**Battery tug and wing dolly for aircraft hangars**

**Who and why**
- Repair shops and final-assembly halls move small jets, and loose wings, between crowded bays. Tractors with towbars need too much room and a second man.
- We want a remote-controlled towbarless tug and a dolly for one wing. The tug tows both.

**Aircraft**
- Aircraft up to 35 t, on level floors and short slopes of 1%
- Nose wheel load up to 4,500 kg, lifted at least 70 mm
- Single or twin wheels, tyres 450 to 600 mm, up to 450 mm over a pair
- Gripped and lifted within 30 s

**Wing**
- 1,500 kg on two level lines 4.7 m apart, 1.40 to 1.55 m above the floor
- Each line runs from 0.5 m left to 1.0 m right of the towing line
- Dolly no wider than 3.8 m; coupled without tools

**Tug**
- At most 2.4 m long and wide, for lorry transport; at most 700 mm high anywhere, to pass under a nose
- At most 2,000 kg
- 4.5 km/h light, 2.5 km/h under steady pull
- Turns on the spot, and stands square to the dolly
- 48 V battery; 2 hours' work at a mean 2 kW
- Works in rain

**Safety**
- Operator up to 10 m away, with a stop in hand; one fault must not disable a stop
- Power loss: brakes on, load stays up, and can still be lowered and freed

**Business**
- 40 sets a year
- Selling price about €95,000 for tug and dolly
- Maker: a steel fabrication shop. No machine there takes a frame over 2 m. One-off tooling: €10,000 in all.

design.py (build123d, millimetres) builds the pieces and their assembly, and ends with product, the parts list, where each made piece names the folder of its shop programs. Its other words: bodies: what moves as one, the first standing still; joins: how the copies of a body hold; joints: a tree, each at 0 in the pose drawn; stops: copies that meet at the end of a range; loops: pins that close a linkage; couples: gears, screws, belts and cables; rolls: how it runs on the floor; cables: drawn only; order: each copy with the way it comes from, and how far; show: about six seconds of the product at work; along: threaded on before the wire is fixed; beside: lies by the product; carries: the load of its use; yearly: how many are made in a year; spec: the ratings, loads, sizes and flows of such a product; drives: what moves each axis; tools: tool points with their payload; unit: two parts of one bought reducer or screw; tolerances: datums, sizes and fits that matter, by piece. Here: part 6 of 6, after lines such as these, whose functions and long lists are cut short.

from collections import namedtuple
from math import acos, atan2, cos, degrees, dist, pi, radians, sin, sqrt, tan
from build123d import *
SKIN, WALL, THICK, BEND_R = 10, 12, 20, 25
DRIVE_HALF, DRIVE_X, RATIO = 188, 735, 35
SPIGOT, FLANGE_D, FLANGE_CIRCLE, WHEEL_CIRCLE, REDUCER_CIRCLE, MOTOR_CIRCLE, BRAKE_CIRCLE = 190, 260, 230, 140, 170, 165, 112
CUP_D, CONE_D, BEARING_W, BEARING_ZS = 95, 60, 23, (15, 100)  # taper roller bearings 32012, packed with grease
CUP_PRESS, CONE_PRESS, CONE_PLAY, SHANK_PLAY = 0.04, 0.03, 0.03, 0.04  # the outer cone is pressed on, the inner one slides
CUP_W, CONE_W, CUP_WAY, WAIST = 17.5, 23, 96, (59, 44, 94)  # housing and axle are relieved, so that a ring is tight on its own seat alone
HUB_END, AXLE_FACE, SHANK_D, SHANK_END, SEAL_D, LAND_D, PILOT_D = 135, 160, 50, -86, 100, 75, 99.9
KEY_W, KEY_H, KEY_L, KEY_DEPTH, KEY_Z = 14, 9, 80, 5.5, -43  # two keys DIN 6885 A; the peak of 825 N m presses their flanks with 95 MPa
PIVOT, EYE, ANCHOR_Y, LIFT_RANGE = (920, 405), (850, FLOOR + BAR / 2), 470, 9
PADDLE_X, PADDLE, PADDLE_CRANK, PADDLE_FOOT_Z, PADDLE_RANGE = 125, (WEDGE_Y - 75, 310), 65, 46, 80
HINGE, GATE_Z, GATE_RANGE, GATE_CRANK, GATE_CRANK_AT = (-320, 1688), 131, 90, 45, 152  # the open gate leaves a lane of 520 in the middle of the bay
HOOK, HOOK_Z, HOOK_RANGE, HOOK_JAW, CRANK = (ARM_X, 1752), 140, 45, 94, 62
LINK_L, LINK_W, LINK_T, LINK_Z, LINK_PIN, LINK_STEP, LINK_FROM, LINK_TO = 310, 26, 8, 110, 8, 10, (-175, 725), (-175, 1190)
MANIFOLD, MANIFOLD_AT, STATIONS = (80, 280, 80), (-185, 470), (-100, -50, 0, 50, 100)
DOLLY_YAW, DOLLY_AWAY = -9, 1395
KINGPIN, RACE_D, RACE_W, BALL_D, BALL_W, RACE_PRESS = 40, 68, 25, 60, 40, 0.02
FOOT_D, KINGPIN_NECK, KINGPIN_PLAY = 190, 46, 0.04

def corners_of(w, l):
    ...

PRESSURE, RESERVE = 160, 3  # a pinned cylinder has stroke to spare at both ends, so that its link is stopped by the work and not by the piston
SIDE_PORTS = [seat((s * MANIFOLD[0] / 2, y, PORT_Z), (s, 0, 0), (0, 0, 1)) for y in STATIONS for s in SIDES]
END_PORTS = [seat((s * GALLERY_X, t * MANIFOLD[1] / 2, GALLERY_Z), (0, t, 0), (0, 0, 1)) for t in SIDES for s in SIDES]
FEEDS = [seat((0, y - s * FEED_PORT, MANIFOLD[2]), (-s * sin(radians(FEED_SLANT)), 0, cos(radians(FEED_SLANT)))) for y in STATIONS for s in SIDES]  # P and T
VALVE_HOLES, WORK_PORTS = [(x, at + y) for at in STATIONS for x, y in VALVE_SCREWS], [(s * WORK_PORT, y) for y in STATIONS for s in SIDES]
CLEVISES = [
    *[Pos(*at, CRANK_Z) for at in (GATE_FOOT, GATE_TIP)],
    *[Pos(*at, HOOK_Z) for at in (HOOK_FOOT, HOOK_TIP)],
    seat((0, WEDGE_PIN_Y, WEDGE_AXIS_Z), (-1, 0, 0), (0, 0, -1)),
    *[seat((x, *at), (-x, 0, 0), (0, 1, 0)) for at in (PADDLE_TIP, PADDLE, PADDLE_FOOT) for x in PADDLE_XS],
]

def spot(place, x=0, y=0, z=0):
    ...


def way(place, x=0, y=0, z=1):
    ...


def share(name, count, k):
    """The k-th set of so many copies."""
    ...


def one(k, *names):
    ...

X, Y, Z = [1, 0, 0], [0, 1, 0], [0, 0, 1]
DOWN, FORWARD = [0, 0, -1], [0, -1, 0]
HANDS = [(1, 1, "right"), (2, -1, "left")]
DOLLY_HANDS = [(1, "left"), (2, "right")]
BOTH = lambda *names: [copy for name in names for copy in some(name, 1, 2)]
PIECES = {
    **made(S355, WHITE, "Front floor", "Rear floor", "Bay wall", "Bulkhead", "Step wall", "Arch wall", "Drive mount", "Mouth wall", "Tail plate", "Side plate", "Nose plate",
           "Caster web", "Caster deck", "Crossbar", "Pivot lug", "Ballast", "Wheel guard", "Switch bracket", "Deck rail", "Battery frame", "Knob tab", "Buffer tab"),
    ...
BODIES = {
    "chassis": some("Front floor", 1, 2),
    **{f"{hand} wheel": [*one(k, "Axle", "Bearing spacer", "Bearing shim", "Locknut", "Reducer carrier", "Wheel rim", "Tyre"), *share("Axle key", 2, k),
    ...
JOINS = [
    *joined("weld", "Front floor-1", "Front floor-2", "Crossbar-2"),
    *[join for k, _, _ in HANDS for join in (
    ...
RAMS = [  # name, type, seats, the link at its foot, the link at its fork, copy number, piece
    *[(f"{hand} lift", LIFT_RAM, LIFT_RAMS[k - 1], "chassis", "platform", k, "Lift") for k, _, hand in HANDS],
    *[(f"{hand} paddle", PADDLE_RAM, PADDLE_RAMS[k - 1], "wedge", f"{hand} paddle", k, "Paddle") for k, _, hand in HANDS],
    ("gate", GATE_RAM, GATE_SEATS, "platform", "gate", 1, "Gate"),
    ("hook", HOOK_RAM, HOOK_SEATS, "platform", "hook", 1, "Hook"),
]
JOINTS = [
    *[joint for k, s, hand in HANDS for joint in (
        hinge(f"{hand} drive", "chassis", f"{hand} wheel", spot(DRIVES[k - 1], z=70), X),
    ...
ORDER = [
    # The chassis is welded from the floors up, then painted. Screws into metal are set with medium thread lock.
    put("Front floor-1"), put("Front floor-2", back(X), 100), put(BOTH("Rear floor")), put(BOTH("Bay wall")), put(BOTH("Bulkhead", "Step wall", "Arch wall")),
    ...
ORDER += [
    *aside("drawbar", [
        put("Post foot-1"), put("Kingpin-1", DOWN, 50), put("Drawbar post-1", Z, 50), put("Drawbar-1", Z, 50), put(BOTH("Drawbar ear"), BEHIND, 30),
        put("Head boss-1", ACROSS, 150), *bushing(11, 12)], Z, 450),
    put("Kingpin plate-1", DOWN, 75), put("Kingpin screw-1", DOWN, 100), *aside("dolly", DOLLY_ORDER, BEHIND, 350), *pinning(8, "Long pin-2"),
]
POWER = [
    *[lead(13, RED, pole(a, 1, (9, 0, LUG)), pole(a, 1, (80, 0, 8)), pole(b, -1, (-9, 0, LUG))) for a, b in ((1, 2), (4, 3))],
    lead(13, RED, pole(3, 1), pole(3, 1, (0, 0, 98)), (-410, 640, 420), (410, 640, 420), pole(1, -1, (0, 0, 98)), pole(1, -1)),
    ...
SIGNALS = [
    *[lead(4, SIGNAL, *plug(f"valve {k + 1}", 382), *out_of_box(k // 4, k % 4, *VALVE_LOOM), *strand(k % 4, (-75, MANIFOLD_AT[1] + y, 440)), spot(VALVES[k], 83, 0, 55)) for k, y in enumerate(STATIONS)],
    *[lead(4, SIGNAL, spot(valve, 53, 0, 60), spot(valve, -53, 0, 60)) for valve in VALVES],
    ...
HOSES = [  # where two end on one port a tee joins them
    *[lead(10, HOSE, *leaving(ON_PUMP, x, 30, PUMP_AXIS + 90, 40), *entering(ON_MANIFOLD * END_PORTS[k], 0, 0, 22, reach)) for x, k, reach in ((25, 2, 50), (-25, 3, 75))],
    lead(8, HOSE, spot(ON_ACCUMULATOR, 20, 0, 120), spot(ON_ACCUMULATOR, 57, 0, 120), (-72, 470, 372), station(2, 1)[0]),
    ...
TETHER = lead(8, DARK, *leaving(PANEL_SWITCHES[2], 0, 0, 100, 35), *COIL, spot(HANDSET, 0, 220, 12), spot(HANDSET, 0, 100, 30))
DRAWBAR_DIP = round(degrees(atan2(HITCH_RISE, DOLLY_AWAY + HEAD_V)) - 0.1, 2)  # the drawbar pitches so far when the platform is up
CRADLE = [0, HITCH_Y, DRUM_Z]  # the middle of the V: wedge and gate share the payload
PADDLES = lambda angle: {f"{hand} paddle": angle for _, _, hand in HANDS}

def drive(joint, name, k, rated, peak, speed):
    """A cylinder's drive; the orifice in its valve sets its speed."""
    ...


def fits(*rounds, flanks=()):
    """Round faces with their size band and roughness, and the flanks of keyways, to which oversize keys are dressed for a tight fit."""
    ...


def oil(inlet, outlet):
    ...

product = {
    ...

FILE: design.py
    "pieces": PIECES,
    "bodies": BODIES,
    "joins": JOINS,
    "joints": JOINTS,
    "loops": [*[{"between": [f"{name} rod", link], "at": spot(seats[1]), "axis": way(seats[1])} for name, _, seats, _, link, _, _ in RAMS],
              {"between": ["wedge rod", "wedge"], "at": spot(CLEVISES[4]), "axis": X},
              {"between": ["rear hose link", "wedge"], "at": [*LINK_TO, LINK_Z + LINK_T / 2], "axis": Z}],
    "couples": [{"follows": f"{hand} rotor", "drive": f"{hand} drive", "ratio": RATIO, "between": one(k, "Reducer sun", "Reducer carrier"), "unit": True} for k, _, hand in HANDS],
    "drives": [
        # 35:1 at 90%; both wheels pull 6 kN at their rating and 10 kN at peak; a brake puts 780 N m on its reducer
        *[{"joint": f"{hand} drive", "by": one(k, "Motor stator", "Motor rotor"), "rated": 500, "peak": 825, "speed": 515, "brake": True} for k, _, hand in HANDS],
        # 4,500 kg and the platform ask 32,000 over the axle and 36,200 with the wedge run right out; the dolly stands on its own casters, and its drawbar asks 600
        # Two cylinders of 80 at 160 bar on a lever of 265 give 42,600 less their friction; one cylinder is named, and the figures are those of both together
        drive("lift", "Lift", 1, 40000, 40000, 2.1),
        drive("wedge", "Wedge", 1, 9500, 9800, 50),  # it closes at the reducing valve's 50 bar; its check valves hold the 25,200 with which the lifted load pushes back
        drive("gate", "Gate", 1, 300, 330, 25),
        drive("hook", "Hook", 1, 300, 520, 45),
        *[drive(f"{hand} paddle", "Paddle", k, 560, 630, 20) for k, _, hand in HANDS],
    ],
    "tools": [{"on": "Wedge ramp-1", "at": CRADLE, "payload_kg": 4500}],
    "rolls": {"along": FORWARD, "wheels": [
        *[[f"{hand} drive", f"Tyre-{k}"] for k, _, hand in HANDS], *[[f"{hand} caster wheel", *share("Caster wheel", 2, k)] for k, _, hand in HANDS],
        *[[f"{end} {hand} dolly wheel", f"{tread}-{k}"] for end, tread in (("front", "Dolly tread"), ("rear", "Fixed caster tread")) for k, hand in DOLLY_HANDS]]},
    "stops": [{"joint": "lift", "at": 0, "between": ["Lift rod-1", "Lift barrel-1"]}],
    "beside": [*one(1, "Handset", "Handset stop button"), *BOTH("Prop", "Prop handle")],
    "order": ORDER,
    "tolerances": {
        "Hub housing": fits(*[(0, (CUP_D - CUP_PRESS) / 2, z + BEARING_W / 2, "JS7", 1.6) for z in BEARING_ZS], (0, SEAL_D / 2, HUB_END - 6, "H8", 1.6),
                            (0, SPIGOT / 2 - 0.03, -THICK / 2, "h8", 3.2), (0, CUP_WAY / 2, -THICK / 2, "H8", 3.2)),
        "Axle": fits((0, (CONE_D + CONE_PRESS) / 2, BEARING_ZS[1], "js7", 0.8), (0, (CONE_D - CONE_PLAY) / 2, BEARING_ZS[0] + CONE_W / 2, "js7", 0.8),
                     (0, (SHANK_D - SHANK_PLAY) / 2, KEY_Z, "js8", 0.8), (0, LAND_D / 2, HUB_END - 5, "h8", 0.8),
                     (0, PILOT_D / 2, AXLE_FACE + 5, "h8", 3.2), flanks=[[x, y, KEY_Z] for x, y in corners_of(SHANK_D - 7, KEY_W)]),
        "Yoke": fits((0, (RACE_D - RACE_PRESS) / 2, 0, "JS7", 1.6)),
        "Kingpin": fits((0, (KINGPIN - KINGPIN_PLAY) / 2, 0, "js8", 1.6)),
        "Drive mount": fits((0, SPIGOT / 2, THICK / 2, "H8", 3.2)),
    },
    # Rails
    #   48 V, 250 A: four batteries in series, disconnect plug, main fuse, contactor, plus busbar; from there both inverters (70 A each, 120 at peak, 35 mm2)
    #     and, through its 80 A fuse, the pump (55 A, 25 mm2; only at a standstill); back through the minus busbar and the shunt
    #   230 V, 8 A: inlet to charger, three cores of 1.5 mm2; the inlet's earth also goes to a screw of its own in the chassis
    #   48 V, 30 A: charger through its 40 A fuse to the disconnect plug, back through the shunt, 6 mm2
    #   48 V, 7 A: through the 10 A fuse to the converter and to the key switch; one contact of the key enables the converter,
    #     the other charges the inverters through 47 ohm, and the safety relay closes the contactor 2 s later
    #   24 V, 12 A: converter to the controller board, which has a fuse for each branch and makes 5 V and 3.3 V, 0.2 A
    #   24 V, switched: from the board's enable plug through the safety relay and back, for all valve coils, the pump's relay, the brakes and the inverters' safe torque off
    # Loads
    #   each motor: three orange phases of 16 mm2 from its inverter; its brake (24 V, 1.3 A), encoder and winding sensor on the inverter's signal plug
    #   each inverter and the tether: 24 V and CAN from their plugs on the board
    #   five valves (two coils of 1.3 A each), pump relay, lamps (front and side in a chain): low-side switches on the board
    #   switches 1 to 5 (platform down, up, gate shut, hook locked, both wheel switches in parallel), both pressures, shunt, charger (no travel while it is on): inputs of the board
    #   with a wheel in the cradle, the tug lifts and tows only while the gate is shut, the hook locked, the wedge at 30 bar and the paddles at 100;
    #     if one of these is lost on the way, it slows to a stop and flashes its lamps
    #   hook, gate, wedge and paddles open only at a standstill, and while switch 1 tells that the platform is down
    #   without a wheel in the cradle, the platform lifts only with the paddles at 100 bar, which they reach at the end of their downward stroke
    #   stop buttons, in series with the handset's, two channels: safety relay, which cuts the contactor's coil (24 V, 0.5 A) and the switched 24 V;
    #     it starts again only if the contactor's mirror contact, in the coil's lead, has closed
    #   against oversteering an aircraft's nose leg, the controller keeps the difference of the two wheels' torques under 600 N m, which turns the tug with 3.1 kN m
    # Oil
    #   pump, pressure gallery, valves 1 to 5 (lift, wedge, paddles with the accumulator, gate, hook), return gallery, tank; each moves only while its button is held
    #   lift: the rated load stands at 117 bar on the counterbalance valve, which 12 bar on the rod sides open, so that the pump sets the lowering speed: 3.1 degrees a second
    #   wedge: it closes through the reducing valve, which presses the drums' keel under the toes with 20 kN at most
    #   the accumulator's safety block relieves and drains to the return gallery
    #   without power: the hand pump feeds the same gallery, and each valve is worked by its buttons
    "cables": [*POWER, *SIGNALS, *HOSES, TETHER],
    "show": [
        {"move": {**PADDLES(PADDLE_RANGE), "wedge": -250, "hook": HOOK_RANGE}, "seconds": 0.8},
        {"move": {"gate": GATE_RANGE}, "seconds": 0.7},
        {"move": {"gate": 0}, "seconds": 0.7},
        {"move": {"wedge": 0, "hook": 0}, "seconds": 0.6},
        {"move": {**PADDLES(0), "lift": 0}, "seconds": 0.5},
        {"move": {"roll": 500, "kingpin.turn": -DOLLY_YAW}, "seconds": 0.9},
        {"move": {"lift": LIFT_RANGE, "kingpin.lean": LIFT_RANGE + DRAWBAR_DIP, "head": DRAWBAR_DIP}, "seconds": 0.8},
        {"move": {"roll": 1800}, "seconds": 1.4},
    ],
    "carries": [{"on": ["Wedge ramp-1", "Gate ramp-1"], "newtons": 44100}, {"on": BOTH("Support beam"), "newtons": 15000}],
    # watts: the mean draw in towing
    "spec": {"grams": 3000000, "volts": 48, "watts": 2000, "run_hours": 2, "loads": [{"in": "Manifold-1", "bar": PRESSURE}],
             # the lift's way through the manifold: to its valve, from there to the cylinders, and back to the tank; the other four are alike
             "flows": [oil(END_PORTS[2], FEEDS[0]), oil(Pos(*WORK_PORTS[0], MANIFOLD[2]), SIDE_PORTS[0]), oil(FEEDS[1], END_PORTS[3])]},
}
